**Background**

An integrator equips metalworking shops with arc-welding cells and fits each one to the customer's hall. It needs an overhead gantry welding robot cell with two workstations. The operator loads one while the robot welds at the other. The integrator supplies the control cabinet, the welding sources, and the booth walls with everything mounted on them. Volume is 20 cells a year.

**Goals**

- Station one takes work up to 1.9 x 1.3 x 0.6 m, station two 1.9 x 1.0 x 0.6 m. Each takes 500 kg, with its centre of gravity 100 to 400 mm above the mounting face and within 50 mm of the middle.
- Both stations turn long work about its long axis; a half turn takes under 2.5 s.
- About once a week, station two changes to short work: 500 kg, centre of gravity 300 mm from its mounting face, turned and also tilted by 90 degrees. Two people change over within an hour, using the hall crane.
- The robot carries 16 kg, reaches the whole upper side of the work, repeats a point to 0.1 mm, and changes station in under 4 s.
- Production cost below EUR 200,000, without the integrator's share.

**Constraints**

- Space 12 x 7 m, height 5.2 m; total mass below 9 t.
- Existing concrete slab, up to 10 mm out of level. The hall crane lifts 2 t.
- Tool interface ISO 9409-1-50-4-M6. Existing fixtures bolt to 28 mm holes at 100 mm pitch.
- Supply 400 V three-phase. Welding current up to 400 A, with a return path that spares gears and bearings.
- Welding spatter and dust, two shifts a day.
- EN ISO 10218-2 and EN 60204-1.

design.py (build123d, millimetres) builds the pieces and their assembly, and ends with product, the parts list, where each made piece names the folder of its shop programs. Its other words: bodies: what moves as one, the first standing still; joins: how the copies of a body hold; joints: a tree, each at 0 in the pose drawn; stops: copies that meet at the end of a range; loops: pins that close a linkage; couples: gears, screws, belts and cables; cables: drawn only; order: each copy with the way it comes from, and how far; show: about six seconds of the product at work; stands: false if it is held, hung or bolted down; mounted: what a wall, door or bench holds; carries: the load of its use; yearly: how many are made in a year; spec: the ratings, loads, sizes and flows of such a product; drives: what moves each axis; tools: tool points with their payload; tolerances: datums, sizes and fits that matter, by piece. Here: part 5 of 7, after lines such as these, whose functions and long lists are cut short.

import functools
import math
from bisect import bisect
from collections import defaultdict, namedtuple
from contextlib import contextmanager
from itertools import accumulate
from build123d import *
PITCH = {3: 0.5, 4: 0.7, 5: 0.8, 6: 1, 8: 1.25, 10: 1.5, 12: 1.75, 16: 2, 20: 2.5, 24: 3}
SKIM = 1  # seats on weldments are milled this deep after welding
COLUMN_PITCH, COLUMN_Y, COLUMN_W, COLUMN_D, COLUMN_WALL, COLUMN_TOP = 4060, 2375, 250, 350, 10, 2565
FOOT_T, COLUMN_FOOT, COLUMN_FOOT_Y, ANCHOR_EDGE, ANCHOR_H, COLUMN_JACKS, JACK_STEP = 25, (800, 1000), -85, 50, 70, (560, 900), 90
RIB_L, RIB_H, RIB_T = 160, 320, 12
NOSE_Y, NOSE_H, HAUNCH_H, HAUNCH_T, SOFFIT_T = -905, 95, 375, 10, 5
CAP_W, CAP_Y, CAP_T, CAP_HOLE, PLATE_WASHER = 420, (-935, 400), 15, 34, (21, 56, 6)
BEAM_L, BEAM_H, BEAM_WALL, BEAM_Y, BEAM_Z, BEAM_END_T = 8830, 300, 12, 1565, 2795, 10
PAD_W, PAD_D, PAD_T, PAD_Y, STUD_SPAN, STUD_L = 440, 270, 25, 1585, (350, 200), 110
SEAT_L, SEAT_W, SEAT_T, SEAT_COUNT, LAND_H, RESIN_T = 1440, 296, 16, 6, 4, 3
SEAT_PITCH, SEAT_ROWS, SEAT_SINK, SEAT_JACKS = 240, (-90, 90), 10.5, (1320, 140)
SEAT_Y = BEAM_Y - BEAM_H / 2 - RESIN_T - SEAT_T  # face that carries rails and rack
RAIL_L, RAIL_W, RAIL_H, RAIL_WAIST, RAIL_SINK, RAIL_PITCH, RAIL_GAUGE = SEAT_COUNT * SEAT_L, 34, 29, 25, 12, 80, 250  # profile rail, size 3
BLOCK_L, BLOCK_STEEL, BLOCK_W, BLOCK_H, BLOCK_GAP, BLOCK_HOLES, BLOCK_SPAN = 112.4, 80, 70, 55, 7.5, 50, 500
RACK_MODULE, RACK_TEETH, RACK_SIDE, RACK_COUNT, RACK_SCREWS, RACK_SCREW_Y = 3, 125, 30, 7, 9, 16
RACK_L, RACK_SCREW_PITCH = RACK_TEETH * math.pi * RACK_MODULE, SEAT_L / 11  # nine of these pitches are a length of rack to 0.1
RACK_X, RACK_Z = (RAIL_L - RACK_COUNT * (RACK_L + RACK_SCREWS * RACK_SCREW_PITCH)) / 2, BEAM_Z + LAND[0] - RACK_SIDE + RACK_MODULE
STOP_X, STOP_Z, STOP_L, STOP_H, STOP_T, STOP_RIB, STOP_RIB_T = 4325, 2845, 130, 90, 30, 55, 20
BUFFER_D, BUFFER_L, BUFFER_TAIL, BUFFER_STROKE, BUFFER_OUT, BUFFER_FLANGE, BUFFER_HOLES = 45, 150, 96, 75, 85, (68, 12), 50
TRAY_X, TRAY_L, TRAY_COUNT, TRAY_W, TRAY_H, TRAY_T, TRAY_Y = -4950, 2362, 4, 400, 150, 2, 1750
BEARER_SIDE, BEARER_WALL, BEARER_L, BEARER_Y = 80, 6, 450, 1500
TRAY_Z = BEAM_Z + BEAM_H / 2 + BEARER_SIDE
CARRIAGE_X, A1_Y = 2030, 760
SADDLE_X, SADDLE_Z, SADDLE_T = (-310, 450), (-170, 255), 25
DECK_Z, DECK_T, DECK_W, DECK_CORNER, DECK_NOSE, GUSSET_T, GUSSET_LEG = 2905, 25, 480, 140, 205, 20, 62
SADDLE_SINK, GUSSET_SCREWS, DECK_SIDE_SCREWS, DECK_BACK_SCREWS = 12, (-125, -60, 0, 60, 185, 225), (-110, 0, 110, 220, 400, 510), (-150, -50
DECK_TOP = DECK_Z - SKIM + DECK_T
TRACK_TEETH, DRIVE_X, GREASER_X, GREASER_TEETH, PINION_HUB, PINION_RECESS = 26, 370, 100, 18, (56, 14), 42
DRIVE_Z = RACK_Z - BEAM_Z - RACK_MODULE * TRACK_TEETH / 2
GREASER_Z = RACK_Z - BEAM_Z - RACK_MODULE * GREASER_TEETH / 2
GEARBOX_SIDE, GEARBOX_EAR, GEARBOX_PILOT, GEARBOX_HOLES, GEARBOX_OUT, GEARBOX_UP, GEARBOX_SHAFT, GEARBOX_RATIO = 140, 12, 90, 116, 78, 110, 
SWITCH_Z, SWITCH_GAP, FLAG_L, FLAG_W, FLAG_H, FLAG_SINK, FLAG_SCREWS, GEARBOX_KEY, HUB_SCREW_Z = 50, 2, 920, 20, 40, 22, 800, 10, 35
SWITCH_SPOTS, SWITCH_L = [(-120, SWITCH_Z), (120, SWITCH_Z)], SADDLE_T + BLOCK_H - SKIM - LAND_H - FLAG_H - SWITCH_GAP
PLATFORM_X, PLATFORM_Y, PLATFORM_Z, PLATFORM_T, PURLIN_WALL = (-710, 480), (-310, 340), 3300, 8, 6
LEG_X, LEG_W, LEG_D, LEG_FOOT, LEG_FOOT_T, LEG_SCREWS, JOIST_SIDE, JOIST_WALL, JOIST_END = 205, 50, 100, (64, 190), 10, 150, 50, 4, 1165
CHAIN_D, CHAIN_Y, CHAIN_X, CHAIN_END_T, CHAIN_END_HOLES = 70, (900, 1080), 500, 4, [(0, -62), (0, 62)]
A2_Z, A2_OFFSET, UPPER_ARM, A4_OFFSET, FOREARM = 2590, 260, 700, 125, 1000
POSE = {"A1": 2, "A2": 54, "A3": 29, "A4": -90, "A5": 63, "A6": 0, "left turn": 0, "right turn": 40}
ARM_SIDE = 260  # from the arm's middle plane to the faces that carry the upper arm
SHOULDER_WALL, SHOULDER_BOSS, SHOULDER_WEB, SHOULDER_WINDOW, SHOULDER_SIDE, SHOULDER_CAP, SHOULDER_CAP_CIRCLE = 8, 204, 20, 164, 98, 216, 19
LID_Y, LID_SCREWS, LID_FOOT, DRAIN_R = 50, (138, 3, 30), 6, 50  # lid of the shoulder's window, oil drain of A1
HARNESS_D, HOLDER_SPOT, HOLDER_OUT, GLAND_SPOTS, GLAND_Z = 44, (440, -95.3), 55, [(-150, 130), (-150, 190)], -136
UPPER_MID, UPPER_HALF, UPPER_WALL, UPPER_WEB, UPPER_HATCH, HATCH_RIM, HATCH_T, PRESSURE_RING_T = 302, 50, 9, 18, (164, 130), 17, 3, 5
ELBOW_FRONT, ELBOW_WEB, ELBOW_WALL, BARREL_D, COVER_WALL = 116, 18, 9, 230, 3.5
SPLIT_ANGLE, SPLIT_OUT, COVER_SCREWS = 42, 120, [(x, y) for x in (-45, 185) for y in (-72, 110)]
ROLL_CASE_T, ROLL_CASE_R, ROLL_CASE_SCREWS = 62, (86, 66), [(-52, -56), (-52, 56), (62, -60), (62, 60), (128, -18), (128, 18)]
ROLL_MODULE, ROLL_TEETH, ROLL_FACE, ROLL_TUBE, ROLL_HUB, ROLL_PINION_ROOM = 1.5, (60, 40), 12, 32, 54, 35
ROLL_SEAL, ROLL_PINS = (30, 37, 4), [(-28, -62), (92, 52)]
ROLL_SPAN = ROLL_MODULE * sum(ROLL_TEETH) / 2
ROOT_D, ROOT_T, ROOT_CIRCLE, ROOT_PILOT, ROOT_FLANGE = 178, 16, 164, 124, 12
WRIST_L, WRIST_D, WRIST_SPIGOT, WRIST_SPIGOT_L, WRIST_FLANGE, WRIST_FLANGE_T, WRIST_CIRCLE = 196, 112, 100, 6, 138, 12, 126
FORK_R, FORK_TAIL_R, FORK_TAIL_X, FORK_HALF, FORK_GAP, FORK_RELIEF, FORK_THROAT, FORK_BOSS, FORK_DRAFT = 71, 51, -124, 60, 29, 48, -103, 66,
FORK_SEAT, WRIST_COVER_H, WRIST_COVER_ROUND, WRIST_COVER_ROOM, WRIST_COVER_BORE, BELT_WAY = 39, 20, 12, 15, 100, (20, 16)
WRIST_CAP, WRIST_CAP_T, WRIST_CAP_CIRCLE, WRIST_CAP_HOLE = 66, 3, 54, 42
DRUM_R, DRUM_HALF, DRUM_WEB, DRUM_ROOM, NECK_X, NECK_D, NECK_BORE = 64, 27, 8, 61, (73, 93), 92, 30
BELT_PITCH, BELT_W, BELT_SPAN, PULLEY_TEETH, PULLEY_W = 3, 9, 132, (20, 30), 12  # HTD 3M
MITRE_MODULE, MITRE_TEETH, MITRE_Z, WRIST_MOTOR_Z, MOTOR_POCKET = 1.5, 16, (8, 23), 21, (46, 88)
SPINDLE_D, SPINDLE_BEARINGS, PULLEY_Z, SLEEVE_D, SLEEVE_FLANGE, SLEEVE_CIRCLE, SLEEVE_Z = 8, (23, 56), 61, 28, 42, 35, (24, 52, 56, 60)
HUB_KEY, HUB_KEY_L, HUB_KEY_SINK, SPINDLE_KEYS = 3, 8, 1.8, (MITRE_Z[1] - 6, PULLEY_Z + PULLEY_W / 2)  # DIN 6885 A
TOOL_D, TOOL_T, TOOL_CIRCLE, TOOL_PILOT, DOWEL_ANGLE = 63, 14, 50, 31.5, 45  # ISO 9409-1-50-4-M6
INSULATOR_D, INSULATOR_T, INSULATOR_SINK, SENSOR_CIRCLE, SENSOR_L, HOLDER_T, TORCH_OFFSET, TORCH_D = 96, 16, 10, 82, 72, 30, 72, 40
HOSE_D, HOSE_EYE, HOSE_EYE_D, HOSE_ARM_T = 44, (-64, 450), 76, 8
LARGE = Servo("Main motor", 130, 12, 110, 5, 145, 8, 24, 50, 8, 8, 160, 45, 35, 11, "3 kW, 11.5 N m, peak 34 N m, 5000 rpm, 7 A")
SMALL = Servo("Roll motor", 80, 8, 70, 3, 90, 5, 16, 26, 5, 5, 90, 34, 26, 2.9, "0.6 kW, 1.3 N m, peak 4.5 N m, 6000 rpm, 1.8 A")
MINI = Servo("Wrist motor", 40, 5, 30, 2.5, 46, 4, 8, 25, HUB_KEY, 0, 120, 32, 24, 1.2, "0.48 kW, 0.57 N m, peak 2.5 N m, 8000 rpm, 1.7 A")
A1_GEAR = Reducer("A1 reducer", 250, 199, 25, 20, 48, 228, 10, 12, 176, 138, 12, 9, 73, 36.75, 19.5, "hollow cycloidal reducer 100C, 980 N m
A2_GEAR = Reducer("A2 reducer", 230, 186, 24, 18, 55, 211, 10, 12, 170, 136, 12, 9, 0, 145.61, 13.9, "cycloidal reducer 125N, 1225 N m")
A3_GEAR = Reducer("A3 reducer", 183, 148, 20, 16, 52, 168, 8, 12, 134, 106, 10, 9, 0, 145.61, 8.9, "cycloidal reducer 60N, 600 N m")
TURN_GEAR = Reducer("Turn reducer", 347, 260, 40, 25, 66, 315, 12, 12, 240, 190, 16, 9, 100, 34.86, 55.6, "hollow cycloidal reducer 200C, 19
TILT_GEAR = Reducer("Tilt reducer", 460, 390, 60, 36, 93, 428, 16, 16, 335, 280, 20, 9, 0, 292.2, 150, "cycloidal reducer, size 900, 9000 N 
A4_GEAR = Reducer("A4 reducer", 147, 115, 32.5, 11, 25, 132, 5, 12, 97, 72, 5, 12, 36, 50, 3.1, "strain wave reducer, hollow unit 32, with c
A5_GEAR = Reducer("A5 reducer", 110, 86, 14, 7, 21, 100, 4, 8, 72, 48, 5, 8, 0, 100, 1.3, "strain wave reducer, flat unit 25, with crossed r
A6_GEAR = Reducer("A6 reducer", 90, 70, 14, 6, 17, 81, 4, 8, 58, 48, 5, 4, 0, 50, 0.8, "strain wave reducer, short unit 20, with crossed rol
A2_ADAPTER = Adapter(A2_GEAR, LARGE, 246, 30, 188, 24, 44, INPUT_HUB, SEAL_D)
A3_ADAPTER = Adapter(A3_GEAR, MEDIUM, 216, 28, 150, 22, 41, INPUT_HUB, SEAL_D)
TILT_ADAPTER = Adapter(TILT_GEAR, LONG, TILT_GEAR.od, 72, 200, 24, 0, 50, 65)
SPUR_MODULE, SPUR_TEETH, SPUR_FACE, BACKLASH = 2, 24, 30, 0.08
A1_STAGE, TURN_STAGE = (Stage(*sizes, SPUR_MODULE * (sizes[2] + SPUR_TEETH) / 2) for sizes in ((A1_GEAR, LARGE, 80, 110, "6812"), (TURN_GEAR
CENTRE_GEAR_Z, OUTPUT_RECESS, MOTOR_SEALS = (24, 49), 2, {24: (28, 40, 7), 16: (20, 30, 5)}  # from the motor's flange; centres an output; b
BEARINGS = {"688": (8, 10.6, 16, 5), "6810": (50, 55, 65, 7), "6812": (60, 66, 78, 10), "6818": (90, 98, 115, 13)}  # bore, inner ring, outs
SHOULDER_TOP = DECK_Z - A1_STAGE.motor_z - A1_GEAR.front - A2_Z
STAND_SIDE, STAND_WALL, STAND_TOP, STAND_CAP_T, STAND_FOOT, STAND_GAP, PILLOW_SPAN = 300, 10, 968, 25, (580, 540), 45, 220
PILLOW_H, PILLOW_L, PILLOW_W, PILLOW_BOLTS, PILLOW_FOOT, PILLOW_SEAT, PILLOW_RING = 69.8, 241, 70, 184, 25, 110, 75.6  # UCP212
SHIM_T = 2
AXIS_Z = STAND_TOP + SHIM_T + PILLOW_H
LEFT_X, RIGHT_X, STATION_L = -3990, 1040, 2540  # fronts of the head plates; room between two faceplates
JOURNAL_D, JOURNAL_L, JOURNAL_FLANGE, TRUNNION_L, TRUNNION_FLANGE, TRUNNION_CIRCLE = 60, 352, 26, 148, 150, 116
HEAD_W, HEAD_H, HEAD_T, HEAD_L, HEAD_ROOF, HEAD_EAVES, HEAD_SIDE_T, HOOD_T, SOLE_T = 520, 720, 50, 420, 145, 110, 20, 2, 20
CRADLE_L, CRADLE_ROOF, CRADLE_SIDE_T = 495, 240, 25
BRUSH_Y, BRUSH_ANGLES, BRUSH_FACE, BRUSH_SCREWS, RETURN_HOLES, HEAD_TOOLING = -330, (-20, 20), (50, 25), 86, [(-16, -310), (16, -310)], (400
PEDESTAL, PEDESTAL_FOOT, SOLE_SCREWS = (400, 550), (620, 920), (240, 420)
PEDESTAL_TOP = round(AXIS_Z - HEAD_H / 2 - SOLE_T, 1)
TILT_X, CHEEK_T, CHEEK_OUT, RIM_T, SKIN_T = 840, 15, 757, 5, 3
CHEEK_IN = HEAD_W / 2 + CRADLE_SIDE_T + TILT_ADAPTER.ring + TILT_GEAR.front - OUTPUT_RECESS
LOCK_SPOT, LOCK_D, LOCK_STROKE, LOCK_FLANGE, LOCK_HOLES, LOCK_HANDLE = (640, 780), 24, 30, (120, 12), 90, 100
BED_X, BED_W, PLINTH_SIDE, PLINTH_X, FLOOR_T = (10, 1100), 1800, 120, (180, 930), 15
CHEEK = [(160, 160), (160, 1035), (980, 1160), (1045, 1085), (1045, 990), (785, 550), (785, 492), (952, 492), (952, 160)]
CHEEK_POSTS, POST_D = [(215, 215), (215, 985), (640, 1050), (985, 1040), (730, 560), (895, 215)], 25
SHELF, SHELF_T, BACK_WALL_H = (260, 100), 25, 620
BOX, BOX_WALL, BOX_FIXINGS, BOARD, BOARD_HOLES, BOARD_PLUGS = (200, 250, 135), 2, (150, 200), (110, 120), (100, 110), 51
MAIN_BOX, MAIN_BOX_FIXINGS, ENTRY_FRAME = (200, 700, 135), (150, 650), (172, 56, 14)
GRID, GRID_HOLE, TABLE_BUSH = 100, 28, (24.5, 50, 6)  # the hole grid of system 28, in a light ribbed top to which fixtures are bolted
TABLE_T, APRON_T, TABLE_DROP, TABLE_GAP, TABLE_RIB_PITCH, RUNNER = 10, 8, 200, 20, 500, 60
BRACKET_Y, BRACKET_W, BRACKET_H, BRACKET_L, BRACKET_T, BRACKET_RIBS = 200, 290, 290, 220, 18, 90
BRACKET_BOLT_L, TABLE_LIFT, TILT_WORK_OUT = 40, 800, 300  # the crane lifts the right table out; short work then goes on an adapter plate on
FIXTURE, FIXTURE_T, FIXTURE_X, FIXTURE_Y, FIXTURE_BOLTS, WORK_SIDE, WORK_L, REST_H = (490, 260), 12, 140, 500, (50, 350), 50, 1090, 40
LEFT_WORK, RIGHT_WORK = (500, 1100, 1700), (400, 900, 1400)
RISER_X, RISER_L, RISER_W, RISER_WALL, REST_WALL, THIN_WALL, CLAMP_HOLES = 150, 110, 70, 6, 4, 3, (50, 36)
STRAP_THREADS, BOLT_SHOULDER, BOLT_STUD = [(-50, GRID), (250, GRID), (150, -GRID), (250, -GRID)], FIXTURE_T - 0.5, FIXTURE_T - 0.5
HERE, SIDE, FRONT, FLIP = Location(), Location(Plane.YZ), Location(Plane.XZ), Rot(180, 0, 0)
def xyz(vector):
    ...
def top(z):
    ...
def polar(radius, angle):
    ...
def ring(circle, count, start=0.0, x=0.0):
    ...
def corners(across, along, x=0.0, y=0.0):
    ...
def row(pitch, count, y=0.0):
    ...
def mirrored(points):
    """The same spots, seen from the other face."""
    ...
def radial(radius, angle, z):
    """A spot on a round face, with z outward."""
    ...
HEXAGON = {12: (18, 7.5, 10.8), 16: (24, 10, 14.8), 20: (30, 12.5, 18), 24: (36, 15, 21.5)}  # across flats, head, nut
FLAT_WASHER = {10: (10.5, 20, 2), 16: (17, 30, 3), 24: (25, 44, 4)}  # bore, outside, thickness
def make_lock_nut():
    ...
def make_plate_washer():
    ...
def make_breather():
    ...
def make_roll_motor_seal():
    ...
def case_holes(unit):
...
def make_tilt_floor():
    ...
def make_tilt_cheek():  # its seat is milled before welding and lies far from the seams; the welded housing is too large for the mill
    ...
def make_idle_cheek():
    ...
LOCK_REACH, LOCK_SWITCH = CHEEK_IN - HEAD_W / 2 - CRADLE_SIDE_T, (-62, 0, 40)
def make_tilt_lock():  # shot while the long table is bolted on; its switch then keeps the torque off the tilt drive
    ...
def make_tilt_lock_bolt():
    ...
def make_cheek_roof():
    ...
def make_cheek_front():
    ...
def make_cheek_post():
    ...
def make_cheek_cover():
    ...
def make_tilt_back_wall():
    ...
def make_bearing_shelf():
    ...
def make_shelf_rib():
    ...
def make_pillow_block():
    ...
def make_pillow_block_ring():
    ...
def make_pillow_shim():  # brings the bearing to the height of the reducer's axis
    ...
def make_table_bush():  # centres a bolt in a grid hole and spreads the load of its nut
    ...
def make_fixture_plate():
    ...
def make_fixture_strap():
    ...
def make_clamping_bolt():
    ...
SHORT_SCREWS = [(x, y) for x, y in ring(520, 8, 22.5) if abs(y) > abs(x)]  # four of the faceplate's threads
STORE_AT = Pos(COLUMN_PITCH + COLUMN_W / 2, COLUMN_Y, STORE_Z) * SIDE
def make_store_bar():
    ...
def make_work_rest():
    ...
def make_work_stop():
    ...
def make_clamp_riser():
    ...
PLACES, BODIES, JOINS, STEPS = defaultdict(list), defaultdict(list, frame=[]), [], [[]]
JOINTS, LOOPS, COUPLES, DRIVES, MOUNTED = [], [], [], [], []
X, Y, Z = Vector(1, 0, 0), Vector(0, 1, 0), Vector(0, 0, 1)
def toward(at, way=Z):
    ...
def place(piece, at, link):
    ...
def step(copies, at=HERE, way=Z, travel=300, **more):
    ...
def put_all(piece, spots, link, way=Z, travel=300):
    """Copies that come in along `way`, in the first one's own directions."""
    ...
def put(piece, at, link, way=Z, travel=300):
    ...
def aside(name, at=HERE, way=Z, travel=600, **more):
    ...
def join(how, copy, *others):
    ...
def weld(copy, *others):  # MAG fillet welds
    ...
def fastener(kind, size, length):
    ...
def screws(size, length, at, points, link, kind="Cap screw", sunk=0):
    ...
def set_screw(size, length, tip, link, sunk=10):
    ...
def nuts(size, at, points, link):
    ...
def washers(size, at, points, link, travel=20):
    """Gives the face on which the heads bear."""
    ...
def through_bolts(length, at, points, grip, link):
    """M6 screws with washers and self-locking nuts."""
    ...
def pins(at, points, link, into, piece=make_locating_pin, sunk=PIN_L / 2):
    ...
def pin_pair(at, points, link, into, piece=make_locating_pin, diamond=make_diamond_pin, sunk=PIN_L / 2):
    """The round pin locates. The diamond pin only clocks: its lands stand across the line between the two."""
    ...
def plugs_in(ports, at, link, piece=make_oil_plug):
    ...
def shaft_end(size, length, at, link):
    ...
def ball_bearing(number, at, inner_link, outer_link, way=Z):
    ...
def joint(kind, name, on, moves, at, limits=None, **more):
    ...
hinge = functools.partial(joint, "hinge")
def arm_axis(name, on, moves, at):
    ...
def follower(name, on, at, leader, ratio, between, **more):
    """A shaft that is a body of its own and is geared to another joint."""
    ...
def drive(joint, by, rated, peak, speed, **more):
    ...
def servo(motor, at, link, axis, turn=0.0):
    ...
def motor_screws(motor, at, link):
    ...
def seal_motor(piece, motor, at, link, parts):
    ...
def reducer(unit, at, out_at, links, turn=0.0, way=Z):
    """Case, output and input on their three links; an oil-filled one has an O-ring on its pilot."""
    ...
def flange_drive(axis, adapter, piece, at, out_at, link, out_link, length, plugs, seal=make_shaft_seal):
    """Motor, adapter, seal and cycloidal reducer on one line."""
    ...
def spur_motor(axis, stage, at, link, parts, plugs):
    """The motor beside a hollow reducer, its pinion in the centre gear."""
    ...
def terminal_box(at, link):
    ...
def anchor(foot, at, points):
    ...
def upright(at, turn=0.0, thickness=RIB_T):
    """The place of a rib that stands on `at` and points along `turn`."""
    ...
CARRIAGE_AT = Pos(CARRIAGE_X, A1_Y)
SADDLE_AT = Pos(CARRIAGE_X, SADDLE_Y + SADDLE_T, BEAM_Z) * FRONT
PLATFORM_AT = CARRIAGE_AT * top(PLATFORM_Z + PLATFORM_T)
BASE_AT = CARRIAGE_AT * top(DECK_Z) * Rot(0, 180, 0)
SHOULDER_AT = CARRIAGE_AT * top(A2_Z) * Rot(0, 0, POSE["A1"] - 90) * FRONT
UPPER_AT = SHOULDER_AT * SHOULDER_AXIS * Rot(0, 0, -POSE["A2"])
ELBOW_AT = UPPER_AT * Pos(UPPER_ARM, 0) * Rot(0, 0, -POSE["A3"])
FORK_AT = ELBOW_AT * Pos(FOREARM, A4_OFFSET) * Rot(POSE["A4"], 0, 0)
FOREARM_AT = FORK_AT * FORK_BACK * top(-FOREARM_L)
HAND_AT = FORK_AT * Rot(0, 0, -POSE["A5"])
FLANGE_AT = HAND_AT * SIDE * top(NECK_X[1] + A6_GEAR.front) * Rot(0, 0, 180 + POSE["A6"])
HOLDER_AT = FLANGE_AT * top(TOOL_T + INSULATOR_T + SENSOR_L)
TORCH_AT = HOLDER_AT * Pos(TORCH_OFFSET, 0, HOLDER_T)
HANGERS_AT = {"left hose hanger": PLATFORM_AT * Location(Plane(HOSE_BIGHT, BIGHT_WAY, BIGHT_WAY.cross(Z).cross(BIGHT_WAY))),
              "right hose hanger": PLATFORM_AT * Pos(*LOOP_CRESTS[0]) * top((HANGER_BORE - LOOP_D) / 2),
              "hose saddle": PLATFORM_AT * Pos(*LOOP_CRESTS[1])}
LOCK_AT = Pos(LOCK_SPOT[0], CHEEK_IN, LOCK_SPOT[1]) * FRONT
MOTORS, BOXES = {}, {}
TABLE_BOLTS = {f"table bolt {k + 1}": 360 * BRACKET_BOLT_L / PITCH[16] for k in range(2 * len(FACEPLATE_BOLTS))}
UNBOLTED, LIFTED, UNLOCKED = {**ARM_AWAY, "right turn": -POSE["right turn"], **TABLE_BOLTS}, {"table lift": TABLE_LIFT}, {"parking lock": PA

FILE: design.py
def erect_gantry():
    studs = corners(*STUD_SPAN)
    for x, _ in row(COLUMN_PITCH, 3):
        at = Pos(x, COLUMN_Y)
        with aside("column", way=Y, travel=2000):
            foot = put(make_column_foot, at * Pos(0, COLUMN_FOOT_Y), "frame")
            column = weld(put(make_column, at * top(FOOT_T), "frame"), foot)
            for turn, out in ((0, COLUMN_W), (90, COLUMN_D), (180, COLUMN_W), (270, COLUMN_D)):
                weld(put(make_foot_rib, upright(at * Pos(*polar(out / 2, turn), FOOT_T), turn), "frame", X, 600), foot, column)
            haunches = [weld(put(make_column_haunch, at * top(COLUMN_TOP) * SIDE * top(side), "frame", way), column) for side, way in ((COLUMN_W / 2, Z), (-COLUMN_W / 2 - HAUNCH_T, -Z))]
            weld(put(make_column_soffit, at * top(COLUMN_TOP) * SIDE * top(-COLUMN_W / 2), "frame", -X, 800), *haunches)
            weld(put(make_column_cap, at * top(COLUMN_TOP), "frame"), column, *haunches)
            if x > 0:  # the adapter plate for short work hangs here
                weld(column, *put_all(make_store_bar, [STORE_AT * Pos(0, side * SHORT_SCREWS[0][1]) for side in (-1, 1)], "frame"))
        screws(20, 40, at * Pos(0, COLUMN_FOOT_Y, 40), corners(*COLUMN_JACKS), "frame", "Set screw")
        anchor(foot, at * Pos(0, COLUMN_FOOT_Y, FOOT_T), anchor_spots(COLUMN_FOOT))
        put_all(make_plate_washer, [Pos(x + u, PAD_Y + v, COLUMN_TOP + CAP_T) for u, v in studs], "frame", travel=20)
    box = BOXES["column"] = Pos(0, COLUMN_Y, FOOT_T) * COLUMN_BOX
    put(make_connection_box, box, "frame")
    screws(6, 10, box * top(BOX_WALL), corners(*MAIN_BOX_FIXINGS), "frame")
    put(make_connection_box_lid, box * top(MAIN_BOX[2]), "frame", travel=50)
    screws(5, 12, box * top(MAIN_BOX[2] + BOX_WALL), lid_screws(MAIN_BOX), "frame", "Button screw")
    face = Pos(0, SEAT_Y, BEAM_Z) * FRONT
    rails = [face * Pos(0, way * RAIL_GAUGE / 2) for way in (-1, 1)]
    stops = [Pos(-way * STOP_X, BEAM_Y - BEAM_H / 2, STOP_Z) * Location(Plane((0, 0, 0), -Y, X * way)) for way in (1, -1)]
    pads = [Pos(x, PAD_Y, BEAM_Z - BEAM_H / 2 - PAD_T) for x, _ in row(COLUMN_PITCH, 3)]
    with aside("beam"):
        halves = [put(make_beam, Pos(0, BEAM_Y, BEAM_Z) * Rot(0, turn, 0) * SIDE, "frame") for turn in (180, 0)]
        weld(*halves)
        for k, (beam, turn) in enumerate(zip(halves, (180, 0))):
            weld(put(make_beam_end, Pos(0, BEAM_Y, BEAM_Z) * Rot(0, 0, turn) * SIDE * top(BEAM_L / 2), "frame"), beam)
            weld(beam, *put_all(make_beam_pad, pads[k:2 * k + 1], "frame", -Z))
            weld(beam, *put_all(make_tray_bearer, [Pos(x, BEARER_Y, TRAY_Z - BEARER_SIDE / 2) * Rot(-90, 0, 0) for x in BEARER_X if (x > 0) == k], "frame", -Y))
        for beam, at in zip(halves, stops):
            stop = weld(put(make_end_stop, at * top(-STOP_T), "frame", X), beam)
            weld(put(make_stop_rib, at * top(-STOP_T) * Location(Plane((0, 0, 0), -Z, -Y)) * top(-STOP_RIB_T / 2), "frame", Y), beam, stop)
        for pad in pads:
            put_all(fastener("Stud", 20, STUD_L), [pad * Pos(*spot, PAD_T - 1) for spot in studs], "frame", -Z, 40)
            put_all(make_lock_nut, [pad * FLIP * Pos(*spot) for spot in studs], "frame", travel=STUD_L)
            nuts(20, Pos(pad.position.X, PAD_Y, COLUMN_TOP + CAP_T + PLATE_WASHER[2] + HEXAGON[20][2]) * FLIP, studs, "frame")  # these level the beam
    for pad in pads:
        under = Pos(pad.position.X, PAD_Y, COLUMN_TOP) * FLIP
        put_all(make_plate_washer, [under * Pos(*spot) for spot in studs], "frame", travel=50)
        nuts(20, under * top(PLATE_WASHER[2]), studs, "frame")
    seats = [face * Pos(*spot) for spot in row(SEAT_L, SEAT_COUNT)]
    for at in seats:
        plate = put(make_rail_seat, at, "frame")
        screws(10, 16, at * top(16 - SEAT_T - RESIN_T), corners(*SEAT_JACKS), "frame", "Set screw", 10)
        screws(10, 20, at * top(-SEAT_SINK), SEAT_SCREWS, "frame", sunk=SEAT_SINK + LAND_H)  # tightened fully when the resin has cured
        resin, = step([place(make_seat_resin, at * top(-SEAT_T - RESIN_T), "frame")], in_place="poured")
        join("glue", resin, plate, halves[at.position.X > 0])
    for at in (seats[0], seats[-1]):
        put(make_switch_flag, flag := at * Pos(0, SWITCH_Z, LAND_H), "frame")
        screws(8, 30, flag * top(FLAG_H - FLAG_SINK), row(FLAG_SCREWS, 2), "frame", sunk=FLAG_SINK)
    for at in rails:
        with aside("rail", at):
            _, *blocks = step([place(make_rail, at, "frame"), *(place(make_guide_block, at * Pos(CARRIAGE_X + x, 0), "carriage") for x, _ in row(BLOCK_SPAN, 2))])
        for hidden in (False, True):  # the blocks are run aside for the screws under them
            screws(8, 30, at * top(RAIL_H - RAIL_SINK), [(x, y) for x, y in RAIL_HOLES if hidden == (abs(x - CARRIAGE_X) < BLOCK_SPAN)], "frame", sunk=RAIL_SINK)
        STEPS[-1][-1]["aside"] = {name: [-2 * BLOCK_SPAN, 0, 0] for name in blocks}
    threads = [(at.position.X + x, y) for at in seats for x, y in RACK_THREADS]
    for start in (RACK_X + k * RACK_L for k in range(RACK_COUNT)):
        put(make_rack, face * Pos(start, RACK_Z - BEAM_Z), "frame")
        screws(8, 40, face * top(RACK_SIDE), [(x, y) for x, y in threads if start < x < start + RACK_L], "frame")
    for at in stops:
        put(make_buffer, at * Pos(BUFFER_OUT, 0), "frame", travel=BUFFER_TAIL + 10)
        screws(8, 30, at * top(BUFFER_FLANGE[1]), corners(BUFFER_HOLES, BUFFER_HOLES, BUFFER_OUT), "frame")
    trays = [put(make_tray, Pos(TRAY_X + k * TRAY_L, TRAY_Y, TRAY_Z) * SIDE, "frame", Y) for k in range(TRAY_COUNT)]
    screws(6, 10, Pos(0, TRAY_Y, TRAY_Z + TRAY_T), [(x, y) for x in BEARER_X for y in TRAY_SCREWS], "frame", "Button screw")
    for port in TRAY_PORTS.values():
        join("snap", put(make_tray_grommet, port * Rot(-90, 0, 0) * top(-TRAY_T), "frame", travel=20), trays[int((port.position.X - TRAY_X) // TRAY_L)])
    for x, y, turn in zip((-CHAIN_X, CHAIN_X), CHAIN_Y, (180, 0)):
        put(make_chain_end, at := Pos(x, A1_Y + y, TRAY_Z + TRAY_T) * Rot(0, 0, turn), "frame")
        through_bolts(16, at * top(CHAIN_END_T), CHAIN_END_HOLES, CHAIN_END_T + TRAY_T, "frame")


TRACK_RANGE = [way * (STOP_X - BUFFER_L) - edge - CARRIAGE_X for way, edge in zip((-1, 1), SADDLE_X)]


def on_rack(x, teeth):
    """Degrees for each millimetre of a pinion at x on the carriage, its angle as drawn, and the length of rack over it."""
    rate, run = 360 / (math.pi * RACK_MODULE * teeth), CARRIAGE_X + x - RACK_X
    return rate, Rot(0, 0, (90 + rate * run) % 360), f"Rack-{int(run // RACK_L) + 1}"


def fit_carriage():
    with aside("carriage", way=-Y):
        put(make_deck, CARRIAGE_AT * top(DECK_Z - SKIM), "carriage")
        for angle, way in ((0, 1), (180, -1)):
            put(make_deck_gusset, CARRIAGE_AT * Pos((way * (DECK_W + GUSSET_T) - GUSSET_T) / 2, 0, DECK_TOP) * SIDE, "carriage", Z * way)
            screws(10, 35, CARRIAGE_AT * radial(DECK_W / 2 + GUSSET_T, angle, DECK_TOP - DECK_T / 2), [(way * y, 0) for y in DECK_SIDE_SCREWS], "carriage")
        put(make_saddle, SADDLE_AT, "carriage", -Z)
        screws(10, 30, SADDLE_AT * top(SADDLE_SINK) * FLIP, mirrored(FRAME_SCREWS), "carriage", sunk=SADDLE_SINK)
        greaser, (rate, turn, rack) = SADDLE_AT * Pos(GREASER_X, GREASER_Z), on_rack(GREASER_X, GREASER_TEETH)
        _, felt = step([place(make_greaser_axle, greaser * FLIP, "carriage"), place(make_felt_pinion, greaser * turn * FLIP, "felt pinion")], greaser, -Z, 30)
    front = SADDLE_AT * top(SADDLE_T)
    screws(8, 35, front, BLOCK_SCREWS, "carriage")
    JOINTS.append({"name": "track", "type": "slide", "on": "frame", "moves": "carriage", "at": xyz(SADDLE_AT.position), "axis": [1, 0, 0], "range": TRACK_RANGE})
    follower("felt pinion", "carriage", greaser, "track", rate, [felt, rack])
    gearbox, (rate, turn, rack) = front * Pos(DRIVE_X, DRIVE_Z), on_rack(DRIVE_X, TRACK_TEETH)
    motor_at = MOTORS["track"] = gearbox * Pos(0, GEARBOX_UP, GEARBOX_OUT) * Rot(90, 0, 0)
    with aside("track drive", gearbox, travel=150):
        _, output, hub = step([place(make_track_gearbox, gearbox, "carriage"), place(make_track_gearbox_output, gearbox * turn, "track pinion"), place(make_track_gearbox_input, motor_at, "track rotor")])
        pinion = put(make_track_pinion, gearbox * turn * top(SPUR_FACE - SHAFT_OUT) * FLIP, "track pinion", travel=40)
        shaft_end(10, 25, gearbox * top(-SHAFT_OUT) * FLIP, "track pinion")
    screws(10, 30, washers(10, gearbox * top(GEARBOX_EAR), GEARBOX_SCREWS, "carriage"), GEARBOX_SCREWS, "carriage")
    drive("track", servo(LARGE, motor_at, "carriage", "track"), 2500, 6000, 2000)
    motor_screws(LARGE, motor_at, "carriage")
    set_screw(6, 6, motor_at * top(HUB_SCREW_Z) * Rot(0, -90, 0) * top(LARGE.shaft / 2), "track rotor", 40)
    follower("track pinion", "carriage", gearbox, "track", rate, [pinion, rack])
    follower("track rotor", "carriage", motor_at, "track pinion", GEARBOX_RATIO, [hub, output], unit=True)
    put(make_grease_cartridge, greaser * top(SADDLE_T), "carriage", travel=30)
    put_all(make_limit_switch, [front * Pos(*spot) for spot in SWITCH_SPOTS], "carriage", travel=50)


def hang_arm():
    """The arm is built and tested on a stand, and lifted under the deck whole."""
    with aside("arm", BASE_AT, travel=300):
        build_arm()
    screws(16, 45, CARRIAGE_AT * top(DECK_TOP), BASE_SCREWS, "carriage")

def build_arm():
    base = put(make_base, BASE_AT, "carriage")
    join("press", put(make_harness_tube, BASE_AT, "carriage", -Z), base)
    pin_pair(BASE_AT * FLIP, BASE_PINS, "carriage", base)
    plugs_in([BASE_LEVEL], BASE_AT, "carriage")
    plugs_in([BASE_FILLER], BASE_AT, "carriage", make_breather)
    seat_at, out = BASE_AT * top(A1_STAGE.motor_z), SHOULDER_AT * SHOULDER_UP * top(SHOULDER_TOP) * FLIP
    parts = reducer(A1_GEAR, seat_at, out * top(-A1_GEAR.front), ("carriage", "shoulder", "A1 centre gear"))
    screws(A1_GEAR.screw, 35, seat_at * top(A1_GEAR.flange), case_holes(A1_GEAR), "carriage")
    arm_axis("A1", "carriage", "shoulder", seat_at * FLIP)
    by, MOTORS["A1"] = spur_motor("A1", A1_STAGE, seat_at, "carriage", parts, 90)
    drive("A1", by, 980, 2450, 200)
    with aside("shoulder", SHOULDER_AT, -Y, 300):
        casting = put(make_shoulder, SHOULDER_AT, "shoulder")
        join("press", put(make_conduit_seal, SHOULDER_AT * SHOULDER_UP * top(SEAL_FLOOR), "shoulder", travel=30), casting)
    screws(A1_GEAR.out_screw, 40, out * top(SHOULDER_WEB), output_holes(A1_GEAR), "shoulder")
    plugs_in([SHOULDER_DRAIN], SHOULDER_AT, "shoulder")
    lid = put(make_shoulder_lid, SHOULDER_AT, "shoulder", -Y)
    screws(5, 16, out * top(SHOULDER_WEB + LID_FOOT), mirrored(ring(*LID_SCREWS)), "shoulder", sunk=100)
    join("snap", put(make_elbow_grommet, SHOULDER_AT * SHOULDER_UP * top(LID_Y) * FLIP, "shoulder", travel=20), lid)

    side = top(ARM_SIDE - A2_GEAR.front)
    arm_axis("A2", "shoulder", "upper arm", UPPER_AT * side * FLIP)
    by, MOTORS["A2"] = flange_drive("A2", A2_ADAPTER, make_shoulder_adapter, SHOULDER_AT * SHOULDER_AXIS * side, UPPER_AT * side, "shoulder", "upper arm", 70, 180)
    drive("A2", by, 1225, 3060, 200)
    put(make_shoulder_cap, cap := SHOULDER_AT * SHOULDER_AXIS * FLIP * top(SHOULDER_SIDE), "shoulder", travel=60)
    screws(5, 14, cap * top(4), ring(SHOULDER_CAP_CIRCLE, 4, 45), "shoulder")
    arm = UPPER_AT * top(UPPER_MID)
    put(make_upper_arm, arm, "upper arm")
    put(make_harness_holder, arm * HARNESS_HOLDER, "upper arm", travel=30)

    side = top(ARM_SIDE - A3_GEAR.front)
    arm_axis("A3", "upper arm", "elbow", ELBOW_AT * side * FLIP)
    with aside("elbow", ELBOW_AT, -Z):
        pin_pair(ELBOW_AT * ROLL_FACE_AT, ROLL_PINS, "elbow", put(make_elbow, ELBOW_AT, "elbow"), make_dowel, make_small_diamond_pin, 5)
        by, MOTORS["A3"] = flange_drive("A3", A3_ADAPTER, make_elbow_adapter, ELBOW_AT * side, UPPER_AT * Pos(UPPER_ARM, 0) * side, "elbow", "upper arm", 60, 180)
    drive("A3", by, 550, 1500, 195)
    for (hub, unit, hatch), washer, cover in zip(UPPER_HUBS, (make_shoulder_pressure_ring, make_elbow_pressure_ring), (make_shoulder_hatch, make_elbow_hatch)):
        put(washer, web := arm * hub * top(UPPER_SEAT + UPPER_WEB), "upper arm", travel=100)
        screws(unit.out_screw, 40, web * top(PRESSURE_RING_T), output_holes(unit), "upper arm")
        put(cover, arm * hub * top(UPPER_HALF), "upper arm")
        screws(5, 12, arm * hub * top(UPPER_HALF + HATCH_T), ring(hatch + HATCH_RIM, 4, 45), "upper arm", "Button screw")

    case, root, half = ELBOW_AT * ROLL_FACE_AT, FOREARM_AT * top(-ROOT_T), 180 / ROLL_TEETH[1]
    seat_at, motor_at = case * top(ROLL_CASE_T), case * Pos(ROLL_SPAN, 0) * Rot(0, 0, 180)
    MOTORS["A4"] = motor_at
    with aside("A4 gear case", case):
        housing = put(make_roll_gear_case, case, "elbow")
        join("press", put(make_roll_tube, case, "elbow", -Z), housing)
        plugs_in(ROLL_PORTS, case, "elbow")
        with aside("A4 motor", case, -Z):
            by = servo(SMALL, motor_at, "elbow", "A4", half)
            seal_motor(make_roll_motor_seal, SMALL, motor_at, "elbow", by)
            pinion = put(make_roll_pinion, motor_at * Rot(0, 0, half) * top(SMALL.reach - ROLL_FACE - 2), "A4 rotor")
            shaft_end(SMALL.end, 14, motor_at * top(SMALL.reach), "A4 rotor")
        motor_screws(SMALL, motor_at, "elbow")
    screws(6, 60, seat_at * top(-12), ROLL_CASE_SCREWS[:4], "elbow")
    bracket = put(make_hose_arm, seat_at, "elbow")
    join("snap", put(make_hose_grommet, seat_at * Pos(*HOSE_EYE), "elbow", travel=30), bracket)
    screws(6, 80, seat_at * top(HOSE_ARM_T), ROLL_CASE_SCREWS[4:], "elbow")
    with aside("A4 reducer", case):
        _, output, shaft = reducer(A4_GEAR, seat_at, root * top(-A4_GEAR.front), ("elbow", "forearm", "A4 wheel"))
        wheel = put(make_roll_wheel, at := seat_at * top(-A4_GEAR.back - 5 - ROLL_FACE), "A4 wheel", -Z)
        screws(4, 16, at * FLIP, ring(45, 6), "A4 wheel")
        join("press", put(make_roll_seal, at * top(ROLL_SEAL[2]) * FLIP, "A4 wheel", travel=20), wheel)
    screws(A4_GEAR.screw, 20, seat_at * top(A4_GEAR.flange), case_holes(A4_GEAR), "elbow")
    arm_axis("A4", "elbow", "forearm", seat_at)
    follower("A4 wheel", "elbow", seat_at, "A4", -A4_GEAR.ratio, [shaft, output], unit=True)
    follower("A4 rotor", "elbow", motor_at, "A4 wheel", -ROLL_TEETH[0] / ROLL_TEETH[1], [pinion, wheel])
    drive("A4", by, 68, 216, 370)
    with aside("elbow cover", ELBOW_AT * SPLIT, travel=300):
        shell, glands = put(make_elbow_cover, ELBOW_AT, "elbow"), [ELBOW_AT * Pos(*spot, GLAND_Z) for spot in GLAND_SPOTS]
        put_all(make_cable_gland, [at * FLIP for at in glands], "elbow", travel=20)
        put_all(make_gland_nut, [at * top(COVER_WALL) for at in glands], "elbow", travel=30)
    join("snap", put(make_elbow_grommet, ELBOW_AT * ELBOW_INLET, "elbow", travel=20), shell)
    screws(5, 16, ELBOW_AT * SPLIT * top(6), COVER_SCREWS, "elbow")
    put(make_forearm_flange, root, "forearm")
    screws(A4_GEAR.out_screw, 20, root * top(ROOT_T - 4), output_holes(A4_GEAR), "forearm")
    put(make_forearm, FOREARM_AT, "forearm")
    screws(6, 25, FOREARM_AT * top(ROOT_FLANGE), ring(ROOT_CIRCLE, 8, 22.5), "forearm")
    with aside("wrist", FOREARM_AT):
        build_wrist()
    heads = FORK_AT * FORK_BACK * FLIP * top(WRIST_FLANGE_T)
    for spot in WRIST_SCREWS:  # each is laid against the forearm's neck from the side, then run in
        step([place(fastener("Cap screw", 6, 25), heads * Pos(*spot), "forearm")], path=[xyz(Vector(toward(heads, way)) * far) for way, far in ((Z, 26), (Vector(spot).normalized(), 80))])


def locked(piece, at, z, link, way=Z):
    """A keyed gear or pulley; its set screw only keeps it from sliding off."""
    copy = put(piece, at, link, way, 30)
    set_screw(4, 4, at * radial(SPINDLE_D / 2, 180, z), link)
    return copy


def spindle_unit(housing, seat_at, at, link):
    """A spindle on two ball bearings, with its mitre gear."""
    with aside(link, at, travel=80):
        sleeve, spindle = put(housing, seat_at, "forearm"), put(make_wrist_spindle, at, link)
        for z, way in zip(SPINDLE_BEARINGS, (-Z, Z)):
            inner, outer = ball_bearing("688", at * top(z), link, "forearm", way)
            join("press", inner, spindle)
            join("glue", outer, sleeve)
        put_all(make_spindle_key, [at * key_seat(z) for z in SPINDLE_KEYS], link, travel=5)
        return sleeve, locked(make_mitre_gear, at, MITRE_Z[1] - 5, link, -Z)


def build_wrist():
    half, hub = 180 / MITRE_TEETH, MITRE_Z[1] - 5
    pins(FORK_AT * FORK_BACK * FLIP, WRIST_PIN, "forearm", put(make_wrist_fork, FORK_AT, "forearm"), make_dowel, 5)
    drum = put(make_wrist_body, HAND_AT, "hand", X)
    inward = top(DRUM_HALF - OUTPUT_RECESS + A5_GEAR.front) * FLIP
    _, output, shaft = reducer(A5_GEAR, FORK_AT * inward, HAND_AT * inward, ("forearm", "hand", "A5 pulley"), way=-Z)
    screws(A5_GEAR.screw, 16, FORK_AT * inward * FLIP, case_holes(A5_GEAR), "forearm")
    screws(A5_GEAR.out_screw, 14, HAND_AT * top(DRUM_HALF - DRUM_WEB) * FLIP, output_holes(A5_GEAR), "hand")
    arm_axis("A5", "forearm", "hand", FORK_AT * FLIP)
    follower("A5 pulley", "forearm", FORK_AT, "A5", A5_GEAR.ratio, [shaft, output], unit=True)
    inner, outer = ball_bearing("6810", HAND_AT * FLIP * top(DRUM_HALF - BEARINGS["6810"][3]), "forearm", "hand")
    trunnion, idler = spindle_unit(make_wrist_trunnion, FORK_AT * FLIP, HAND_AT * FLIP, "A6 pulley")
    join("press", outer, drum)
    join("press", inner, trunnion)
    screws(4, 16, FORK_AT * FLIP * top(FORK_SEAT + A5_GEAR.flange), case_holes(A5_GEAR), "forearm")
    seat_at = HAND_AT * SIDE * top(NECK_X[1])
    with aside("A6 reducer", seat_at):
        _, output, shaft = reducer(A6_GEAR, seat_at, FLANGE_AT * BETWEEN_HOLES * top(-A6_GEAR.front), ("hand", "tool", "A6 input"), half)
        mitre = locked(make_mitre_gear, HAND_AT * SIDE * Rot(0, 0, half), hub, "A6 input", -Z)
    screws(A6_GEAR.screw, 16, seat_at * top(A6_GEAR.flange), case_holes(A6_GEAR), "hand")
    arm_axis("A6", "hand", "tool", seat_at)
    follower("A6 input", "hand", seat_at, "A6", -A6_GEAR.ratio, [shaft, output], unit=True)
    follower("A6 pulley", "hand", FORK_AT * FLIP, "A6 input", -1, [idler, mitre])  # its bearings sit in the fork; it is listed on the hand because A5 turns it too
    for axis, side, shaft_at, rating in (("A5", FORK_AT, FORK_AT, (60, 110, 310)), ("A6", FORK_AT * FLIP, HAND_AT * FLIP, (30, 56, 528))):
        _, driven = spindle_unit(make_spindle_sleeve, side * CROSS_SPOT, side * CROSS_SPOT, f"{axis} spindle")
        screws(3, 10, side * CROSS_SPOT * top(SLEEVE_Z[2]), ring(SLEEVE_CIRCLE, 3), "forearm")
        motor_at = MOTORS[axis] = side * WRIST_MOTOR
        with aside(f"{axis} motor", motor_at, -Z):
            by = servo(MINI, motor_at, "forearm", axis, -half)
            driver = locked(make_mitre_gear, side * CROSS_SPOT * SIDE * FLIP * Rot(0, 0, half), hub, f"{axis} rotor", -Z)
        motor_screws(MINI, motor_at, "forearm")
        large = locked(make_large_pulley, shaft_at * top(PULLEY_Z), PULLEY_W / 2, f"{axis} pulley")
        small = locked(make_small_pulley, side * CROSS_SPOT * top(PULLEY_Z), PULLEY_W / 2, f"{axis} spindle")
        belt, = step([place(make_timing_belt, side * top(PULLEY_Z + PULLEY_W / 2) * Rot(0, 0, BELT_ANGLE), "forearm")], in_place="wound")  # it is endless, and is looped slack over the flanges
        put(make_belt_idler, side * IDLER_SCREW, "forearm", travel=30)
        screws(4, 12, side * IDLER_SCREW * top(6), [(0, 0)], "forearm", sunk=6)
        follower(f"{axis} spindle", "forearm", side * CROSS_SPOT, f"{axis} pulley", None, [small, large], belt=belt)
        follower(f"{axis} rotor", "forearm", motor_at * FLIP, f"{axis} spindle", -1, [driver, driven])
        drive(axis, by, *rating, **({"with": "A5"} if axis == "A6" else {}))
        put(make_wrist_cover, side * top(FORK_HALF), "forearm")
        screws(4, 16, side * top(FORK_HALF + WRIST_COVER_H - 10), WRIST_COVER_SCREWS, "forearm")
        put(make_wrist_cap, cap := side * top(FORK_HALF + WRIST_COVER_H), "forearm")
        screws(3, 8, cap * top(WRIST_CAP_T), ring(WRIST_CAP_CIRCLE, 6), "forearm", "Button screw")


def fit_torch():
    with aside("tool flange", FLANGE_AT, travel=300):  # its dowel is pressed in on the bench
        pins(FLANGE_AT * top(TOOL_T), [polar(TOOL_CIRCLE / 2, DOWEL_ANGLE)], "tool", put(make_tool_flange, FLANGE_AT, "tool"), make_dowel, 6.5)
    screws(A6_GEAR.out_screw, 16, FLANGE_AT * BETWEEN_HOLES * top(TOOL_T - 6), output_holes(A6_GEAR), "tool")
    put(make_insulating_disc, FLANGE_AT * top(TOOL_T), "tool")
    sensor = FLANGE_AT * top(TOOL_T + INSULATOR_T)
    put_all(make_plain_washer, [sensor * Pos(*spot, -INSULATOR_SINK) for spot in ring(TOOL_CIRCLE, 4)], "tool", travel=20)
    screws(6, 16, sensor * top(1.6 - INSULATOR_SINK), ring(TOOL_CIRCLE, 4), "tool")
    put(make_collision_sensor, sensor, "tool")
    screws(6, 20, sensor * top(8), ring(SENSOR_CIRCLE, 4, 45), "tool")
    with aside("torch", HOLDER_AT, travel=150):
        put(make_torch_holder, HOLDER_AT, "tool")
        put(make_seam_camera, HOLDER_AT * top(HOLDER_T), "tool")
        put(make_torch, TORCH_AT, "tool")
        screws(5, 40, HOLDER_AT * FLIP, ring(56, 4, 45, TORCH_OFFSET) + CAMERA_SCREWS, "tool")
    screws(6, 25, HOLDER_AT * top(HOLDER_T - 16), ring(44, 4, 45), "tool", sunk=16)


def on_boom(boom, back=25):
    x, z = boom_point(boom, boom.arm - back)
    return PLATFORM_AT * Pos(*boom.spot) * Rot(0, 0, boom.heading) * Pos(x, 0, z)


def in_socket(piece, spot, heading):
    put(make_boom_socket, at := PLATFORM_AT * Pos(*spot), "carriage")
    through_bolts(30, at * top(SOCKET_FLANGE), ring(SOCKET_CIRCLE, 3, 60), SOCKET_FLANGE + PLATFORM_T, "carriage")
    copy = put(piece, at * Rot(0, 0, heading), "carriage", travel=100)
    for z in SOCKET_SCREW_Z:
        set_screw(8, 10, at * top(z) * SIDE * top(BOOM_D / 2), "carriage")
    return copy


def load_platform():
    feet = [CARRIAGE_AT * Pos(x, 0, DECK_TOP) for x in (-LEG_X, LEG_X)]
    with aside("platform frame"):
        joists = [put(make_platform_joist, CARRIAGE_AT * Pos(-LEG_X, PLATFORM_Y[0], JOIST_Z) * Rot(-90, 0, 0), "carriage")]
        purlins = put_all(make_platform_purlin, [CARRIAGE_AT * Pos(PLATFORM_X[0], y, JOIST_Z + JOIST_SIDE) * SIDE * Rot(0, 0, 180) for y in PURLIN_Y], "carriage", -Y)
        joists.append(put(make_platform_joist, CARRIAGE_AT * Pos(LEG_X, PLATFORM_Y[0], JOIST_Z) * Rot(-90, 0, 0), "carriage", Y))
        for joist, at in zip(joists, feet):
            leg = weld(put(make_platform_leg, at * top(LEG_FOOT_T), "carriage", -Z), weld(joist, *purlins))
            weld(put(make_leg_foot, at, "carriage", -Z), leg)
    screws(10, 30, CARRIAGE_AT * top(DECK_TOP + LEG_FOOT_T), corners(2 * LEG_X, LEG_SCREWS), "carriage", sunk=150)
    for x, y, turn in zip((-LEG_X, LEG_X), CHAIN_Y, (180, 0)):
        put(make_chain_end, at := CARRIAGE_AT * Pos(x, y, JOIST_Z + JOIST_SIDE / 2) * Rot(0, 0, turn), "carriage")
        through_bolts(65, at * top(CHAIN_END_T), CHAIN_END_HOLES, CHAIN_END_T + JOIST_SIDE, "carriage")
    plate = put(make_platform, at := PLATFORM_AT * top(-PLATFORM_T), "carriage")
    join("snap", put(make_platform_grommet, at * Pos(*HARNESS_HOLE), "carriage", travel=30), plate)
    screws(6, 16, PLATFORM_AT, [(x, y) for x in PLATFORM_SCREWS for y in PURLIN_Y], "carriage", "Button screw")
    for piece, (x, y, turn) in zip((make_wire_feeder, make_wire_feeder, make_wire_buffer), [*FEEDER_SPOTS, (*DRIVE_SPOT, 0)]):
        put(piece, at := PLATFORM_AT * Pos(x, y) * Rot(0, 0, turn), "carriage")
        screws(6, 16, at * top(8), corners(*FEEDER_HOLES), "carriage")
    BOXES["carriage"] = terminal_box(PLATFORM_AT * Pos(*JUNCTION_SPOT), "carriage")
    for boom, piece, balancer_piece in ((WIRE_MAST, make_wire_mast, None), (LEFT_BOOM, make_left_boom, make_torch_balancer), (RIGHT_BOOM, make_right_boom, make_large_balancer), (CROSS_BOOM, make_cross_boom, make_small_balancer)):
        tube = in_socket(piece, boom.spot, boom.heading)
        for back in [INNER_BALANCER] * (boom is LEFT_BOOM) + [25] * bool(balancer_piece):
            join("clamp", put(balancer_piece, on_boom(boom, back), "carriage", Z.rotate(Axis.Y, boom.bend), back + 35), tube)
        join("press", put(make_tube_plug, on_boom(boom, 0) * Rot(0, boom.bend, 0), "carriage", travel=30), tube)
    in_socket(make_parked_torch, PARKING_SPOT, 0)
    for piece, (name, at) in zip((make_hose_hanger, make_hose_hanger, make_hose_saddle), HANGERS_AT.items()):  # each is closed round its hose and swings on a balancer's cord
        put(piece, at, name, X, 60)
        hinge(name, "carriage", name, at * SIDE, slack=True)


def pillow_block(at, link):
    step([place(make_pillow_block, at, "frame"), place(make_pillow_block_ring, at, link)], at, Y, 400)
    set_screw(10, 10, at * Pos(0, -31, PILLOW_H + JOURNAL_D / 2 - 0.01), link)


def turning_drive(axis, x, plate, link, table):
    """Reducer, motor and earth brushes on a head plate."""
    head, motor_below = Pos(x, 0, AXIS_Z) * SIDE, link == "frame"
    at = head * top(-SKIM) * Rot(0, 0, -90 if motor_below else 90)
    parts = reducer(TURN_GEAR, at, head * top(-SKIM) * Rot(0, 0, POSE[axis]), (link, table, f"{axis} centre gear"))
    screws(TURN_GEAR.screw, 45, at * top(TURN_GEAR.flange), case_holes(TURN_GEAR), link, sunk=TURN_GEAR.front)
    pin_pair(at * top(SKIM - HEAD_T) * FLIP, mirrored(TURN_CASE_PINS), link, plate)
    with aside("turn gear case", case := at * top(-TURN_STAGE.motor_z), -Z, 450):
        put(make_turn_gear_case, case, link)
        plugs_in([TURN_CASE_ENDS[motor_below], *TURN_CASE_LEVELS], case, link)
        plugs_in([TURN_CASE_ENDS[not motor_below]], case, link, make_breather)
    screws(8, 80, case * FLIP, TURN_CASE_SCREWS, link)
    hinge(axis, link, table, head, [end - POSE[axis] for end in (-360, 360)])
    by, MOTORS[axis] = spur_motor(axis, TURN_STAGE, at, link, parts, 90 if motor_below else -90)
    drive(axis, by, 1960, 4900, 120)
    for spot in BRUSH_SPOTS:
        step([place(piece, head * spot, link) for piece in (make_brush_holder, make_earth_brush)], head)
        screws(8, 20, head * spot * top(8), row(BRUSH_SCREWS, 2), link)


def close_hood(piece, x, length, side, link):
    sheet = put(piece, at := Pos(x, HEAD_W / 2 + side, AXIS_Z) * FRONT, link, (Y - X).normalized(), 200)
    for y, z in HOOD_PORTS:
        join("snap", put(make_hood_grommet, Pos(x - length, y, AXIS_Z + z) * SIDE * FLIP, link, travel=20), sheet)
    for near, far in zip(hood_screws(length, side / 2), hood_screws(length, HEAD_W + 1.5 * side)):
        put_all(fastener("Button screw", 6, 10), [at * spot * top(HOOD_T) for spot in (near, far)], link, travel=15)


def set_turning_unit():
    at, middle = Pos(LEFT_X - HEAD_L / 2, 0), Pos(LEFT_X, 0, AXIS_Z)
    with aside("pedestal"):
        foot = put(make_pedestal_foot, at * Pos(30, 0), "frame")
        pedestal = weld(put(make_pedestal, at * top(FOOT_T), "frame"), foot)
        for x, y in corners(PEDESTAL[0] - 70, PEDESTAL[1]):
            weld(put(make_foot_rib, upright(at * Pos(x, y, FOOT_T), math.copysign(90, y)), "frame", X), foot, pedestal)
        weld(put(make_pedestal_cap, at * top(PEDESTAL_TOP - SOLE_T), "frame"), pedestal)
    screws(20, 40, at * Pos(30, 0, 40), jack_spots(PEDESTAL_FOOT), "frame", "Set screw")
    anchor(foot, at * Pos(30, 0, FOOT_T), anchor_spots(PEDESTAL_FOOT))
    with aside("turning head"):
        sole = put(make_head_sole, at * top(PEDESTAL_TOP), "frame")
        plate = weld(put(make_head_plate, middle * SIDE, "frame", Y), sole)
        for z, way in ((HEAD_W / 2, Z), (-HEAD_W / 2 - HEAD_SIDE_T, -Z)):
            weld(put(make_head_side, middle * FRONT * top(z), "frame", way), sole, plate)
    screws(16, 40, at * top(PEDESTAL_TOP + SOLE_T), corners(*SOLE_SCREWS), "frame")
    put(make_eye_bolt, middle * Pos(-HEAD_T / 2, 0, HEAD_H / 2), "frame")
    turning_drive("left turn", LEFT_X, plate, "frame", "left table")
    close_hood(make_head_hood, LEFT_X, HEAD_L, HEAD_SIDE_T, "frame")
    BOXES["left"] = terminal_box(at * top(FOOT_T) * PEDESTAL_BOX, "frame")

def set_tilt_unit():
    """The drive sits at the rear cheek, the trunnion bearing at the front one."""
    bed_at, middle = Pos(sum(BED_X) / 2, 0), Pos(RIGHT_X, 0, AXIS_Z)
    shelf_at = Pos(TILT_X, SHELF[1] / 2 - CHEEK_IN, STAND_TOP) * Rot(0, 0, 180)
    with aside("tilt bed"):
        bed = put(make_tilt_bed, bed_at, "frame")
        weld(bed, *put_all(make_plinth, [Pos(PLINTH_X[0], y, FOOT_T + PLINTH_SIDE / 2) * SIDE for y in (-PLINTH_Y, PLINTH_Y)], "frame", Y))
    screws(20, 40, bed_at * top(40), jack_spots(BED), "frame", "Set screw")
    anchor(bed, bed_at * top(FOOT_T), anchor_spots(BED))
    with aside("tilt housing"):
        floor, cheeks = put(make_tilt_floor, top(FLOOR_Z - FLOOR_T), "frame"), []
        for way, piece in ((1, make_idle_cheek), (-1, make_tilt_cheek)):
            across = lambda inner, width: FRONT * top(min(way * inner, way * (inner + width)))
            cheeks.append(weld(put(piece, across(CHEEK_IN, CHEEK_T), "frame", Y), floor))
            weld(cheeks[-1], *put_all(make_cheek_post, [Pos(x, -way * (CHEEK_IN + CHEEK_T), z) * Rot(way * 90, 0, 0) for x, z in CHEEK_POSTS], "frame"))
            for rim in (make_cheek_roof, make_cheek_front):
                weld(put(rim, across(CHEEK_IN + CHEEK_T, RIM_W), "frame", Z * way, 400), cheeks[-1], floor)
        weld(put(make_tilt_back_wall, Pos(CHEEK[0][0], 0, FLOOR_Z) * SIDE, "frame", -Z), floor, *cheeks)
        shelf = weld(put(make_bearing_shelf, shelf_at * top(-SHELF_T), "frame", -Y), cheeks[0])
        for x in (-50, 50):
            weld(put(make_shelf_rib, shelf_at * Location(Plane((x + RIB_T / 2, SHELF[1] / 2, -SHELF_T), -Z, -X)), "frame", Y), shelf, cheeks[0])
    screws(10, 25, top(FLOOR_Z), [(x, y) for x in PLINTH_SCREWS for y in (-PLINTH_Y, PLINTH_Y)], "frame")
    put(make_pillow_shim, shelf_at, "frame")
    _, bolt = step([place(make_tilt_lock, LOCK_AT, "frame"), place(make_tilt_lock_bolt, LOCK_AT, "lock bolt")], LOCK_AT)
    screws(12, 25, LOCK_AT * top(LOCK_FLANGE[1]), corners(LOCK_HOLES, LOCK_HOLES), "frame", sunk=LOCK_REACH)
    axis = Pos(TILT_X, 0, AXIS_Z) * FRONT * FLIP
    seat_at, idle = axis * top(CHEEK_IN + OUTPUT_RECESS - TILT_GEAR.front), axis * FLIP * top(HEAD_W / 2 + CRADLE_SIDE_T)
    JOINTS.append({"name": "tilt lock", "type": "slide", "on": "frame", "moves": "lock bolt", "at": xyz(LOCK_AT.position), "axis": xyz(Y), "range": [0, LOCK_STROKE]})
    hinge("tilt", "frame", "cradle", seat_at * FLIP, (0, 92), after={**UNBOLTED, **LIFTED, **UNLOCKED})  # the faceplate swings up until it lies level; well past that, work can strike the housing
    with aside("cradle", path=[[0, -OUTPUT_RECESS - 1, 0], [0, 0, 700]], aside={bolt: [0, LOCK_STROKE, 0]}):
        sole = put(make_cradle_sole, middle * Pos(-CRADLE_L / 2, 0, -HEAD_H / 2 - SOLE_T), "cradle")
        plate = weld(put(make_head_plate, middle * SIDE, "cradle", Y), sole)
        weld(put(make_cradle_idle_side, middle * FRONT * top(HEAD_W / 2), "cradle"), sole, plate)
        weld(put(make_cradle_drive_side, middle * FRONT * top(-HEAD_W / 2 - CRADLE_SIDE_T), "cradle", -Z), sole, plate)
        turning_drive("right turn", RIGHT_X, plate, "cradle", "right faceplate")
        by, MOTORS["tilt"] = flange_drive("tilt", TILT_ADAPTER, make_tilt_adapter, seat_at, seat_at, "cradle", "frame", 130, 180, make_tilt_shaft_seal)
        put(make_tilt_cam, cam := middle * FRONT * TILT_CAM_SPOT * top(HEAD_W / 2 + CRADLE_SIDE_T), "cradle")
        screws(10, 25, cam * top(10), TILT_CAM_SCREWS, "cradle")
        put(make_tilt_trunnion, idle, "cradle")
        screws(12, 40, idle * top(20), ring(TRUNNION_CIRCLE, 6), "cradle")
        pillow_block(shelf_at * top(SHIM_T), "cradle")
        close_hood(make_cradle_hood, RIGHT_X, CRADLE_L, CRADLE_SIDE_T, "cradle")
    # Rated: the motor's torque through the reducer at 80%. The peak is the reducer's limit.
    drive("tilt", by, 6680, 22500, 90)
    # The recess alone centres the output. Its nine M20 screws, class 12.9 at 490 N m, carry 25,000 N m by friction.
    screws(TILT_GEAR.out_screw, 45, axis * top(CHEEK_IN + CHEEK_T), output_holes(TILT_GEAR), "frame")
    screws(16, 45, shelf_at * top(SHIM_T + PILLOW_FOOT), row(PILLOW_BOLTS, 2), "frame")
    for z, way in ((CHEEK_OUT, 1), (-CHEEK_OUT - SKIN_T, -1)):
        put(make_cheek_cover, FRONT * top(z), "frame", Z * way)
        screws(8, 16, Rot(way * 90, 0, 0) * top(CHEEK_OUT + SKIN_T), [(x, way * z) for x, z in CHEEK_POSTS], "frame", "Button screw")
    BOXES["right"] = terminal_box(Pos(CHEEK[0][0], TILT_BOX[0], FLOOR_Z + TILT_BOX[1]) * Rot(0, 0, 180) * SIDE, "frame")


def table_bolts(at, points, grip, link):
    under = at * top(-TABLE_T) * FLIP
    screws(24, 60 if grip <= FIXTURE_T else 70, washers(24, at * top(grip), points, link), points, link, "Bolt")
    put_all(make_table_bush, [under * Pos(*point) for point in mirrored(points)], link, travel=50)
    nuts(24, under * top(TABLE_BUSH[2]), mirrored(points), link)


def fixture(at, inner_row, bolts, link):
    deck = at * top(FIXTURE_T)
    with aside("fixture", at, travel=40):
        plate = put(make_fixture_plate, at, link)
        weld(put(make_work_stop, deck, link), plate)
        weld(put(make_work_rest, deck * Pos(-15, 0, REST_H / 2) * SIDE, link, Y), plate)
        weld(put(make_clamp_riser, deck * Pos(RISER_X - RISER_L / 2, 0, RISER_W / 2) * SIDE, link, Y), plate)
    table_bolts(at, [(x, inner_row) for x in bolts], FIXTURE_T, link)
    return deck * Pos(RISER_X, 0, RISER_W)


def strap_fixtures(at, link):
    """Two straps on each row of fixture plates; those of the far row bridge the seams."""
    near = [at * Pos(x + 2.5 * GRID, -FIXTURE_Y - GRID) for x in RIGHT_WORK]
    for x, near_spot in zip(RIGHT_WORK[:-1], near):
        for spot, ends in ((near_spot, [-GRID]), (at * Pos(x + 1.5 * GRID, FIXTURE_Y - GRID), [-GRID, GRID])):
            put(make_fixture_strap, spot, link)
            put_all(make_clamping_bolt, [spot * Pos(end, 0, FIXTURE_T) for end in ends], link, travel=30)
    put(make_clamping_bolt, near[-1] * top(BOLT_SHOULDER), link, travel=30)


def bolt_changeable_table(faces, links):
    """The bolts that hold the right table to its two faceplates; they come out to change it."""
    names = iter(TABLE_BOLTS)
    for face, link in zip(faces, links):
        under, heads = [], []
        for spot, name in zip(FACEPLATE_BOLTS, names):
            at = face * Pos(*spot, BRACKET_T)
            under.append(place("Washer M16", at, name))
            heads.append(place(fastener("Bolt", 16, BRACKET_BOLT_L), at * top(FLAT_WASHER[16][2]), name))
            joint("screw", name, link, name, at, (0, TABLE_BOLTS[name]), pitch=PITCH[16], comes_out=True)
        step(under, face, travel=BRACKET_L - 40)
        step(heads, face, travel=BRACKET_L - 50)
